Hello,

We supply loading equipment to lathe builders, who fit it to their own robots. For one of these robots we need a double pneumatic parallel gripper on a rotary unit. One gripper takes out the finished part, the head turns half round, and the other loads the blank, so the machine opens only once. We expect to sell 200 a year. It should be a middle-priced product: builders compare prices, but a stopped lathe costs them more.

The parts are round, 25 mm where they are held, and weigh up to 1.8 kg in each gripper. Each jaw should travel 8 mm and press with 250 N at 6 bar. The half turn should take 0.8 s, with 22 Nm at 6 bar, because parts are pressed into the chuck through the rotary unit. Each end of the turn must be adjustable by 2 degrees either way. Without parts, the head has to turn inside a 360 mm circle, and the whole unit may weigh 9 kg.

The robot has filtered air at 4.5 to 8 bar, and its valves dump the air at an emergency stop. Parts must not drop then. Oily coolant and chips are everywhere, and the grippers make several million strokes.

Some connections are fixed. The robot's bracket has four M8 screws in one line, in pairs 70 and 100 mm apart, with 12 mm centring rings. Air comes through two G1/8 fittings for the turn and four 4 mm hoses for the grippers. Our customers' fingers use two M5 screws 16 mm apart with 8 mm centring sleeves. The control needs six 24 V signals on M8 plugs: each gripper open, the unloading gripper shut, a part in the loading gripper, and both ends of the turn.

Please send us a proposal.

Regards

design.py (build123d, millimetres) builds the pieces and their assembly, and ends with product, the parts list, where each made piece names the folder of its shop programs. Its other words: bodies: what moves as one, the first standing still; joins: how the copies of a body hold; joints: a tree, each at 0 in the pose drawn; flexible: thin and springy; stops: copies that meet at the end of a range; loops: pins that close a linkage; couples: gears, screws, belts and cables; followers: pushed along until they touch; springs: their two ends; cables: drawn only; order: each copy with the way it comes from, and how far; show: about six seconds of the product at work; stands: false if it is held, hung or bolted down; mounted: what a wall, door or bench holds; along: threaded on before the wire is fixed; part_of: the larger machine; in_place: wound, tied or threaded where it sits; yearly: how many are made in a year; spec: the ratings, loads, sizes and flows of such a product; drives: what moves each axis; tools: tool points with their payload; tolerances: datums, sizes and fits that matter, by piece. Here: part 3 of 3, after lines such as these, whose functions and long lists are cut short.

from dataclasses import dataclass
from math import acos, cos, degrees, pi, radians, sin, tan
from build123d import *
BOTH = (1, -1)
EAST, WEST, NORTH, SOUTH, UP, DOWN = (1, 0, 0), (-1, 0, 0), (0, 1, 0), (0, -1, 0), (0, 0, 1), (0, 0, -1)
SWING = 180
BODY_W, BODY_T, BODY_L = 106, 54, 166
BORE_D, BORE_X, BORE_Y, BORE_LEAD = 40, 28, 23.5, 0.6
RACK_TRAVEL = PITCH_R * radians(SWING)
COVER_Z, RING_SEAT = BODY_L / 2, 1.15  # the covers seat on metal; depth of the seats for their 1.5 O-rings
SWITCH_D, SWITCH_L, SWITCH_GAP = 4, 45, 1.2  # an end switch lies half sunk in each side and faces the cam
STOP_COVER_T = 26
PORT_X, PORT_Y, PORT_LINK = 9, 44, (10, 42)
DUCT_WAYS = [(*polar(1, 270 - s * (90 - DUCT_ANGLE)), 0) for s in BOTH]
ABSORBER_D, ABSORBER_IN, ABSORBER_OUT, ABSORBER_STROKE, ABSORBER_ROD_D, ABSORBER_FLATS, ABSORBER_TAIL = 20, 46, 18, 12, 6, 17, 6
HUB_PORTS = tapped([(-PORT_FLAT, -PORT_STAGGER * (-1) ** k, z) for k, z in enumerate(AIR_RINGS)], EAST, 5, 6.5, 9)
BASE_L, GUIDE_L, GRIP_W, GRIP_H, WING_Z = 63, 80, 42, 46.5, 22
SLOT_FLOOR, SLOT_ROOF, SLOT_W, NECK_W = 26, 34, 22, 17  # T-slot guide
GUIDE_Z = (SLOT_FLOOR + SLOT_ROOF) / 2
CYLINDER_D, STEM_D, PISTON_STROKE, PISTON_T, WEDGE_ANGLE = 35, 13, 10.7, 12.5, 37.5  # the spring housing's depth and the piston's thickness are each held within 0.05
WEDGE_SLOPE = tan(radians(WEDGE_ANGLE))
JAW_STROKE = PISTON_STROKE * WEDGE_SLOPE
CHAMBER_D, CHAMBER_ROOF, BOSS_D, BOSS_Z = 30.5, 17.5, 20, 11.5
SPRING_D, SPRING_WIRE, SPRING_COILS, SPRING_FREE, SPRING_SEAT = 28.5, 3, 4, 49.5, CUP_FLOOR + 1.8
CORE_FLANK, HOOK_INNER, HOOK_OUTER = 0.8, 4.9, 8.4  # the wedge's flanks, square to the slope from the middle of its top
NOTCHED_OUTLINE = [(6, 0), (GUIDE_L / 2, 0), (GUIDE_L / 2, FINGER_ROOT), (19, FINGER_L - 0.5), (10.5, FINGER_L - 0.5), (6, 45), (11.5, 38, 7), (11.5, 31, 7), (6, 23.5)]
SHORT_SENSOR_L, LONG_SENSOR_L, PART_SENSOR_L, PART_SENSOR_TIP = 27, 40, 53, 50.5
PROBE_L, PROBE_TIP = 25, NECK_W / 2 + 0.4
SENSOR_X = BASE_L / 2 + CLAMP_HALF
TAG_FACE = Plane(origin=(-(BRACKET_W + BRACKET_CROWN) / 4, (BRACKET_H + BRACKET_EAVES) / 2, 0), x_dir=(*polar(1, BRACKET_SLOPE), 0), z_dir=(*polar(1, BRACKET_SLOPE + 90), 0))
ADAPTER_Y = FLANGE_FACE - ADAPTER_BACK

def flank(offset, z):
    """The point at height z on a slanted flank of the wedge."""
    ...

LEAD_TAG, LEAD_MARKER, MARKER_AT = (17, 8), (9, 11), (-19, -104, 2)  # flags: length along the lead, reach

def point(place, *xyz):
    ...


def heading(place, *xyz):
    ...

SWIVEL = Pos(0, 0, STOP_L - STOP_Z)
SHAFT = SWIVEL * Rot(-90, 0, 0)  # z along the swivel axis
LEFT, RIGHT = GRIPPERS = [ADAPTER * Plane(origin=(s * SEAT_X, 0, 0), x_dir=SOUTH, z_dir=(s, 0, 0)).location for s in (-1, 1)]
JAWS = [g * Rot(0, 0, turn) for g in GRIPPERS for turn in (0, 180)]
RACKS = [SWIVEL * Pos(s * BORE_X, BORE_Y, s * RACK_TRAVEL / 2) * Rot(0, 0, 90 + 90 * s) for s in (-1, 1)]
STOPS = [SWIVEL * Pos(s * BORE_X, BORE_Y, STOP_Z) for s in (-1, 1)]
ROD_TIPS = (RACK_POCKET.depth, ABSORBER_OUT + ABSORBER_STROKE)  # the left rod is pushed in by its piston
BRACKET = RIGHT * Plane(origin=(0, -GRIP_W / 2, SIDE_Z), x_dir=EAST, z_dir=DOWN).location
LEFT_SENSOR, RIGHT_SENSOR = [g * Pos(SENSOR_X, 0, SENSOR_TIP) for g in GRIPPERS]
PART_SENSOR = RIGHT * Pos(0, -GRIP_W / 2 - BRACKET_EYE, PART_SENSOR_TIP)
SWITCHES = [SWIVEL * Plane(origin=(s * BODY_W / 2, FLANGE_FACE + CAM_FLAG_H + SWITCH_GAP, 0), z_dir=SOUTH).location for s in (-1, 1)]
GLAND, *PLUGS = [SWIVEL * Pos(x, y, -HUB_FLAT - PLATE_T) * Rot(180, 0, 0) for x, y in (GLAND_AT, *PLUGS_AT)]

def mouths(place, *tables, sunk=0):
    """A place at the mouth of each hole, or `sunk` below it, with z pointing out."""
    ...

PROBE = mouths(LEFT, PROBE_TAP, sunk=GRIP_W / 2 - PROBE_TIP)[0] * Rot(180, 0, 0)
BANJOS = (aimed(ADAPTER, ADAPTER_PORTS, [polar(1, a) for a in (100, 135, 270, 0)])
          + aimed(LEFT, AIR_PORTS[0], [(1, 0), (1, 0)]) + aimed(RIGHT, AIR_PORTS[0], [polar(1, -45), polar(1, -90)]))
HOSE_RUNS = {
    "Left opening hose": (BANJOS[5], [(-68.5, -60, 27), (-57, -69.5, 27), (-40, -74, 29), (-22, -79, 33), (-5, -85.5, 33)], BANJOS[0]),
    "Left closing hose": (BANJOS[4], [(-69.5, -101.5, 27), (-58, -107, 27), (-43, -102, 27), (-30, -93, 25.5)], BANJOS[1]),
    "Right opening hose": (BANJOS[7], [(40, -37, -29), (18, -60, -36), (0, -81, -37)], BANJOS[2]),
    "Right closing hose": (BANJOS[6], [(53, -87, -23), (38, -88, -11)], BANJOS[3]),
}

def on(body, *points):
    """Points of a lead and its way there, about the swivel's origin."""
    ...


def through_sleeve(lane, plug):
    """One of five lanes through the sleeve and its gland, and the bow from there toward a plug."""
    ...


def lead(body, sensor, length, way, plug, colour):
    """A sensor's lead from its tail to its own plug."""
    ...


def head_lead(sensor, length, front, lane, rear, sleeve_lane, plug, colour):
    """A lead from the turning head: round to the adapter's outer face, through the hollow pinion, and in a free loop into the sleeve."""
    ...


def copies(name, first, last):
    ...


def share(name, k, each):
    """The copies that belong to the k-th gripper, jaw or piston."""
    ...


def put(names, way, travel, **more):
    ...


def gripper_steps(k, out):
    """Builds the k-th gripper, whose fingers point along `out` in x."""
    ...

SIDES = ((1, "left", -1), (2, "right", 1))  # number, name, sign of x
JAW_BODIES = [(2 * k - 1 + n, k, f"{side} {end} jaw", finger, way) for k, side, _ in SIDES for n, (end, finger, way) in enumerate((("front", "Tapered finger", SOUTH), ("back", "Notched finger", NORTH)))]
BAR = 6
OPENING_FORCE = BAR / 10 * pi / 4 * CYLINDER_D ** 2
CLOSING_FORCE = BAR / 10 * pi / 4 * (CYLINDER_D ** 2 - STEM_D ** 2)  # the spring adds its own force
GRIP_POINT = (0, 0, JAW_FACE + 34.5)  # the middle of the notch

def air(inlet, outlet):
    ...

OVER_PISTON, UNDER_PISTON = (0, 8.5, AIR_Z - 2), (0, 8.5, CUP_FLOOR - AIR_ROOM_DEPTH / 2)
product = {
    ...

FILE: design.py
    "joins": [
        *[[f"Bearing inner ring-{k}", "Pinion-1", "press"] for k in (1, 2)],
        ["Output flange-1", "Pinion-1", "press"],
        ["Flange dowel-1", "Output flange-1", "press"],
        ["Lead bush-1", "Adapter-1", "press"],
        ["Lead sleeve-1", "Lead gland-1", "press"],  # the gland's rubber insert grips it all round and can be released
        ["Rating plate-1", "Swivel housing-1", "glue"],
        *[[pin, "Adapter-1", "press"] for pin in copies("Seat dowel", 1, 4)],
        *[[pin, f"Spring housing-{k}", "press"] for k in (1, 2) for pin in share("Locating pin", k, 2)],
        *[[stud, "Sensor bracket-1", "press"] for stud in copies("Drive stud", 1, 2)],
        # The plugs of the air passages are set in anaerobic thread sealant and can be unscrewed
        *[[f"{plug}-{k}", cover, "glue"] for plug, cover in (("Bridge plug", "Stop cover-1"), ("End duct plug", "End cover-1")) for k in (1, 2)],
        *[[plug, "Pinion-1", "glue"] for plug in copies("Passage plug", 1, 4)],
        *[[plug, f"Gripper housing-{k}", "glue"] for k in (1, 2) for plug in (f"Channel plug-{k}", *share("Port plug", k, 2))],
        *[[f"Channel plug-{k + 2}", f"Spring housing-{k}", "glue"] for k in (1, 2)],
        # All screws get removable threadlocker; only those are listed that nothing clamps or that every stroke hammers
        *[[f"{screw}-{k}", f"{held}-{k}", "glue"] for k in (1, 2) for screw, held in (("Absorber body", "Stop sleeve"), ("Piston screw", "Wedge"), ("Grease plug", "Gripper housing"))],
        # Each hose is gripped by the collet of its fitting and can be released
        *[[f"{name}-1", f"Banjo body-{BANJOS.index(end) + 1}", "press"] for name, run in HOSE_RUNS.items() for end in (run[0], run[2])],
        *[[tie, held, "tie"] for tie in ("Body tie-1", "Wing tie-1") for held in ("Gripper housing-1", "Left jaw sensor-1")],
    ],
    "joints": [
        # The stop sleeves set each end of the half turn by 3 degrees either way (5.4 degrees a turn); the range is given as set
        {"name": "swivel", "type": "hinge", "on": "frame", "moves": "rotor", "at": point(SWIVEL, 0, BORE_Y, 0), "axis": NORTH, "range": [0, SWING]},
        *[{"name": f"{side} rack", "type": "slide", "on": "frame", "moves": f"{side} rack", "at": RACKS[k - 1].position, "axis": (0, 0, -s), "range": [0, RACK_TRAVEL]} for k, side, s in SIDES],
        *[{"name": f"{side} absorber", "type": "slide", "on": "frame", "moves": f"{side} absorber", "at": point(STOPS[k - 1], 0, 0, ABSORBER_OUT), "axis": UP,
           "range": [ABSORBER_OUT - ROD_TIPS[k - 1], ABSORBER_OUT + ABSORBER_STROKE - ROD_TIPS[k - 1]]} for k, side, _ in SIDES],
        *[{"name": f"{side} gripper", "type": "slide", "on": "rotor", "moves": f"{side} wedge", "at": point(GRIPPERS[k - 1], 0, 0, CHAMBER_ROOF), "axis": (s, 0, 0), "range": [0, PISTON_STROKE]} for k, side, s in SIDES],
        *[{"name": body, "type": "slide", "on": "rotor", "moves": body, "at": point(JAWS[j - 1], GUIDE_L / 4, 0, GUIDE_Z), "axis": way, "range": [0, JAW_STROKE]} for j, _, body, _, way in JAW_BODIES],
    ],
    "stops": [
        {"joint": "swivel", "at": 0, "between": ["Rack piston-1", "Stop sleeve-1"]},
        {"joint": "swivel", "at": SWING, "between": ["Rack piston-2", "Stop sleeve-2"]},
        *[{"joint": f"{side} gripper", "at": at, "between": [f"Gripper piston-{k}", f"{end}-{k}"]} for k, side, _ in SIDES for at, end in ((0, "Spring housing"), (PISTON_STROKE, "Gripper housing"))],
    ],
    "couples": [{"follows": f"{side} rack", "drive": "swivel", "ratio": RACK_TRAVEL / SWING, "between": [f"Rack piston-{k}", "Pinion-1"]} for k, side, _ in SIDES],
    "loops": [{"type": "slot", "between": [body, f"{SIDES[k - 1][1]} wedge"], "at": point(JAWS[j - 1], flank((HOOK_INNER + HOOK_OUTER) / 2, SLOT_ROOF - 4)[0], 0, SLOT_ROOF - 4),
               "axis": UP, "along": heading(JAWS[j - 1], -WEDGE_SLOPE, 0, 1).normalized()} for j, k, body, _, _ in JAW_BODIES],
    "followers": [{"joint": f"{side} absorber", "between": [f"Absorber rod-{k}", f"Rack piston-{k}"], "toward": 1} for k, side, _ in SIDES],
    "springs": [{"copy": f"Closing spring-{k}", "from": [f"{side} wedge", point(GRIPPERS[k - 1], 0, 0, SPRING_SEAT)], "to": ["rotor", point(GRIPPERS[k - 1], 0, 0, CHAMBER_ROOF)]} for k, side, _ in SIDES],
    # Rated at 6 bar, peak at 8 bar. The swivel's two 40 pistons push 754 N each on a 16 pitch radius: 24 N m, 22 after friction.
    "drives": [
        {"joint": "swivel", "by": ["Swivel housing-1", "Rack piston-1"], "rated": 22, "peak": 29, "speed": 225, "brake": False},
        *[{"joint": f"{side} gripper", "by": [f"Spring housing-{k}", f"Gripper piston-{k}"], "rated": round(CLOSING_FORCE), "peak": round(CLOSING_FORCE * 8 / BAR), "speed": 200, "brake": False} for k, side, _ in SIDES],
    ],
    "tools": [{"on": f"Gripper housing-{k}", "at": point(GRIPPERS[k - 1], *GRIP_POINT), "payload_kg": 1.8} for k, _, _ in SIDES],
    # Supply: 24 V DC, 0.1 A, fused in the host's controller. Each sensor has its own M8 panel plug (pin 1 plus, pin 3 zero, pin 4 to a PNP input) and a lead of three 0.14 mm2 cores.
    # Left jaw sensor (open): grey lead, plug and input 1. Closed jaw sensor (left gripper): yellow lead, 2. Right end switch (180 degrees): yellow lead, 3.
    # Left end switch (0 degrees): yellow lead, 4. Right jaw sensor (open): yellow lead, 5. Part sensor (right gripper): black lead, 6.
    # The head's four leads are laid straight at mid swing, so they twist 90 degrees each way over the 0.28 m between bush and gland. Each can be unscrewed from its plug and drawn out alone.
    # Air: 4.5 to 8 bar through a soft-start valve and three 5/2 valves in the host; each gripper by two feed fittings, the swivel by the two drive fittings, with exhaust throttles and a double pilot check valve.
    # The host's stop button dumps the air, which cuts all three drives. The closing springs hold the parts, and the check valve traps the air on both sides of the swivel's pistons, which have no brake.
    "cables": [
        head_lead(LEFT_SENSOR, SHORT_SENSOR_L, [((-40, -97.5, 0), (1, -0.25, 0)), (MARKER_AT, EAST), (Vector(MARKER_AT) + (LEAD_MARKER[0], 0, 0), EAST)], (-1, 1),
                  [((-8, 106, -3), (-1, 0.4, -0.3)), ((-17, 107, 6), UP), ((-7, 108, 15), (1, 0.2, 0))], 2, PLUGS[0], "#9c9c94 plastic"),
        head_lead(PROBE, PROBE_L, [((-88, -54, -47), (1, -0.4, 0)), ((-47, -81, -30), (0.5, -1, 0.5)), ((-28, -103, -11), (1, -0.5, 0.6)), ((-12, -107, -3), (1, 0, 0.2))], (-1, -1),
                  [((-8, 107, -7), (-1, 0.5, -0.3)), ((-17, 110, 2), UP), ((-7, 110, 12), (1, 0.1, 0.1))], 1, PLUGS[1], "#d2b43c plastic"),
        head_lead(RIGHT_SENSOR, LONG_SENSOR_L, [((33, ADAPTER_Y - SENSOR_X, 0), WEST), ((12, -107, -3), WEST)], (1, -1),
                  [((-4, 110, -9), (-1, 0.5, -0.3)), ((-14, 114, 0), UP), ((-5, 113, 10), (1, -0.1, 0.2))], 0, PLUGS[4], "#d2b43c plastic"),
        # The part sensor's lead
        head_lead(PART_SENSOR, PART_SENSOR_L, [((40, -62, 52), (-0.4, -0.7, -0.6)), ((25, -96, 18), (-0.3, -0.6, -0.8)), ((13, -107, 3), (-1, 0, -0.2))], (1, 1),
                  [((-3, 111, -4), (-1, 0.7, -0.3)), ((-12, 117, 4), UP), ((-4, 116, 13), (1, -0.2, 0.1))], 4, PLUGS[5], "#34353b plastic"),
        lead("frame", SWITCHES[0], SWITCH_L, on("frame", ((-53, 47, 0), NORTH), ((-50, 64, 13), (0.3, 1, 0.4)), ((-31, 94, 17), (0.7, 1, 0)), ((-12, 108, 19), (1, 0.3, 0))) + through_sleeve(3, PLUGS[3]),
             PLUGS[3], "#d2b43c plastic"),
        # The right end switch's lead
        lead("frame", SWITCHES[1], SWITCH_L, on("frame", ((53, 44, 0), NORTH), ((56, 54, -10), (0.3, 0, -1)), ((64, 47, -46), DOWN), ((67.5, 56, -57), (0.4, 1, 0))), PLUGS[2], "#d2b43c plastic"),
    ],
    "order": [
        {"put": ["Swivel housing-1"]},
        # No seal crosses the pinion's opening: a piston goes in bare head first, and is pushed 6.5 past its place to take its second seal outside the bore
        *[step for (k, side, s), (first, second) in zip(SIDES, ((1, 2), (4, 3))) for step in (
            {"group": f"{side} rack", "steps": [
                {"put": [f"Rack piston-{k}"]},
                *[put(ring, way, 20) for ring, way in zip(share("Guide ring", k, 2), (UP, DOWN))],
                put(f"Rack seal-{first}", (0, 0, -s), 20)]},
            put(f"@{side} rack", (0, 0, -s), BODY_L + 5),
            put(f"Rack seal-{second}", (0, 0, s), 20))],
        {"group": "pinion", "steps": [{"put": ["Pinion-1"]}, put(copies("Passage plug", 1, 4), NORTH, 10)]},
        put("@pinion", NORTH, 80),
        # For a seal change the flange is drawn off by its tapped holes, the pinion is pushed out backward with its rear bearing, and the front bearing slides out.
        put(["Bearing outer ring-1", "Bearing inner ring-1"], SOUTH, 30),
        put(["Bearing outer ring-2", "Bearing inner ring-2"], NORTH, 55),
        put("Circlip-2", NORTH, 40),
        {"group": "flange", "steps": [{"put": ["Output flange-1"]}, put(["Key-1", "Flange dowel-1", "Switch cam-1"], SOUTH, 15), put("Cam screw-1", SOUTH, 15)]},
        put("@flange", SOUTH, 20),
        put("Circlip-1", SOUTH, 15),
        put(copies("Channel seal", 1, 2), UP, 10),
        {"group": "end cover", "steps": [{"put": ["End cover-1"]}, put(copies("End duct plug", 1, 2), NORTH, 10), put(copies("Cover seal", 1, 2), DOWN, 10)]},
        put("@end cover", UP, 20),
        put(copies("End cover screw", 1, 6) + copies("Bleed ring", 1, 2), UP, 25),
        put(copies("Bleed screw", 1, 2), UP, 20),
        put(copies("Channel seal", 3, 4), DOWN, 10),
        {"group": "stop cover", "steps": [
            {"put": ["Stop cover-1"]},
            *[put(f"Bridge plug-{k}", -Vector(way), 15) for k, way in enumerate(DUCT_WAYS, 1)],
            put(copies("Cover seal", 3, 4) + copies("Stop seal", 1, 2), UP, 15)]},
        put("@stop cover", DOWN, 20),
        put(copies("Stop cover screw", 1, 6), DOWN, 40),
        *[step for k, side, _ in SIDES for step in (
            {"group": f"{side} stop", "steps": [{"put": [f"Stop sleeve-{k}"]}, put([f"Absorber body-{k}", f"Absorber rod-{k}"], UP, 50)]},
            put(f"@{side} stop", DOWN, 65))],
        put(copies("Stop nut", 1, 2), DOWN, 35),
        put(copies("Drive fitting seal", 1, 2), DOWN, 25),
        put(copies("Drive fitting", 1, 2), DOWN, 30),
        {"group": "distributor", "steps": [
            {"put": ["Distributor-1"]},
            *[put(f"Rotary seal-{k}", SOUTH, 40) for k in range(5, 0, -1)],
            put(copies("Feed fitting seal", 1, 4), WEST, 15),
            put(copies("Feed fitting", 1, 4), WEST, 20)]},
        put("@distributor", NORTH, 45),
        put(copies("Distributor screw", 1, 4), NORTH, 60),
        {"group": "adapter", "steps": [{"put": ["Adapter-1"]}, put(copies("Face seal", 1, 4), NORTH, 10), *[put(share("Seat dowel", k, 2), (s, 0, 0), 15) for k, _, s in SIDES]]},
        put("@adapter", SOUTH, 20),
        put(copies("Adapter screw", 1, 4), SOUTH, 85),
        put("Lead bush-1", SOUTH, 15),
        *[step for k, _, s in SIDES for step in (
            gripper_steps(k, s),
            put(f"@gripper {k}", (s, 0, 0), 35),
            put(share("Mounting screw", k, 4), (s, 0, 0), 65),
            put(share("Centring sleeve", k, 4), (s, 0, 0), 10),
            put([f"Tapered finger-{k}", f"Notched finger-{k}"], (s, 0, 0), 15),
            put(share("Finger screw", k, 4), (s, 0, 0), 65))],
        put(copies("Sensor saddle", 1, 2), SOUTH, 20),
        put(copies("Saddle screw", 1, 2), SOUTH, 25),
        put(["Left jaw sensor-1", "Right jaw sensor-1"], SOUTH, 15),
        put("Sensor cap-1", SOUTH, 15),
        put(copies("Cap screw", 1, 2), SOUTH, 40),
        {"put": ["Body tie-1"], "in_place": "tied"},
        {"put": ["Wing tie-1"], "in_place": "tied"},
        put("Closed jaw sensor-1", DOWN, 20),
        put("Sensor nut-1", DOWN, 20),
        {"group": "bracket", "steps": [
            {"put": ["Sensor bracket-1"]},
            put("Tag plate-1", heading(BRACKET, *TAG_FACE.z_dir), 10),
            put(copies("Drive stud", 1, 2), heading(BRACKET, *TAG_FACE.z_dir), 10),
            put("Part sensor-1", WEST, 45),
            put("Clamp screw-1", UP, 15),
            put("Bar stop-1", EAST, 40),
            put(copies("Bar stop screw", 1, 2), EAST, 30)]},
        put("@bracket", UP, 15),
        put(copies("Bracket screw", 1, 2), DOWN, 55),
        *[put([f"Banjo body-{k}", f"Banjo bolt-{k}"], heading(place, *UP), 25) for k, place in enumerate(BANJOS, 1)],
        *[{"put": [f"{name}-1"], "in_place": "threaded"} for name in HOSE_RUNS],  # bent by hand and pushed in at both ends
        *[step for k, _, s in SIDES for step in (put(f"End switch-{k}", (s, 0, 0), 10), put(f"Switch holder-{k}", (s, 0, 0), 10), put(share("Holder screw", k, 2), (s, 0, 0), 15))],
        {"group": "plug", "steps": [
            {"put": ["Plug plate-1"]},
            put(["Lead gland-1", *copies("Panel plug", 1, 6)], DOWN, 25),
            put(["Gland nut-1", *copies("Plug nut", 1, 6)], UP, 20)]},
        put("@plug", DOWN, 30),
        put(copies("Plate screw", 1, 2), DOWN, 20),
        {"put": ["Lead sleeve-1"], "in_place": "threaded"},
        put("Rating plate-1", SOUTH, 5),
        put(["Lead tag-1", "Lead marker-1"], SOUTH, 20),
    ],
    "show": [
        {"move": {"left gripper": PISTON_STROKE}, "seconds": 0.5},
        {"move": {"left gripper": 0}, "seconds": 0.5},
        {"move": {"swivel": SWING}, "seconds": 1.5},
        {"move": {"right gripper": PISTON_STROKE}, "seconds": 0.5},
        {"move": {"left gripper": PISTON_STROKE}, "seconds": 0.5},
        {"move": {"left gripper": 0, "right gripper": 0}, "seconds": 0.7},
        {"move": {"swivel": 0}, "seconds": 1.5},
    ],
    "stands": False,
    "mounted": ["Swivel housing-1"],
    "part_of": "machine-tending robot",
    "spec": {
        "grams": 8350,
        "volts": 24,
        "size": [321, None, None],
        "mates": [["Swivel housing-1", "M8"], ["Stop cover-1", "G1/8"]],
        "loads": [{"in": "Swivel housing-1", "bar": 8}, {"in": "Spring housing-1", "bar": 8}, {"joint": "swivel", "newton_metres": 29},
                  {"on": "Notched finger-1", "newtons": 250, "way": NORTH, "at": point(JAWS[1], NOTCHED_OUTLINE[-2][0], *GRIP_POINT[1:])}],
        "work": [{"drive": f"{side} gripper", "by": "fluid", "out": f"{side} front jaw", "travel": 8, "newtons": 250, "rated": round(OPENING_FORCE)} for _, side, _ in SIDES],
        "flows": [
            # Each drive port feeds the top of the bore on its own side and the bottom of the other one.
            *[air(point(SWIVEL, s * PORT_X, PORT_Y, -COVER_Z - STOP_COVER_T - 10), point(SWIVEL, s * end * BORE_X, BORE_Y + 15, end * (COVER_Z - 0.9))) for s in BOTH for end in BOTH],
            # The feed fittings, from the housing outward: right closes, right opens, left opens, left closes.
            *[air(point(port, 0, 0, 9), point(gripper, *room)) for port, gripper, room in zip(mouths(SHAFT, HUB_PORTS), (RIGHT, RIGHT, LEFT, LEFT), (OVER_PISTON, UNDER_PISTON, UNDER_PISTON, OVER_PISTON))],
        ],
    },
}
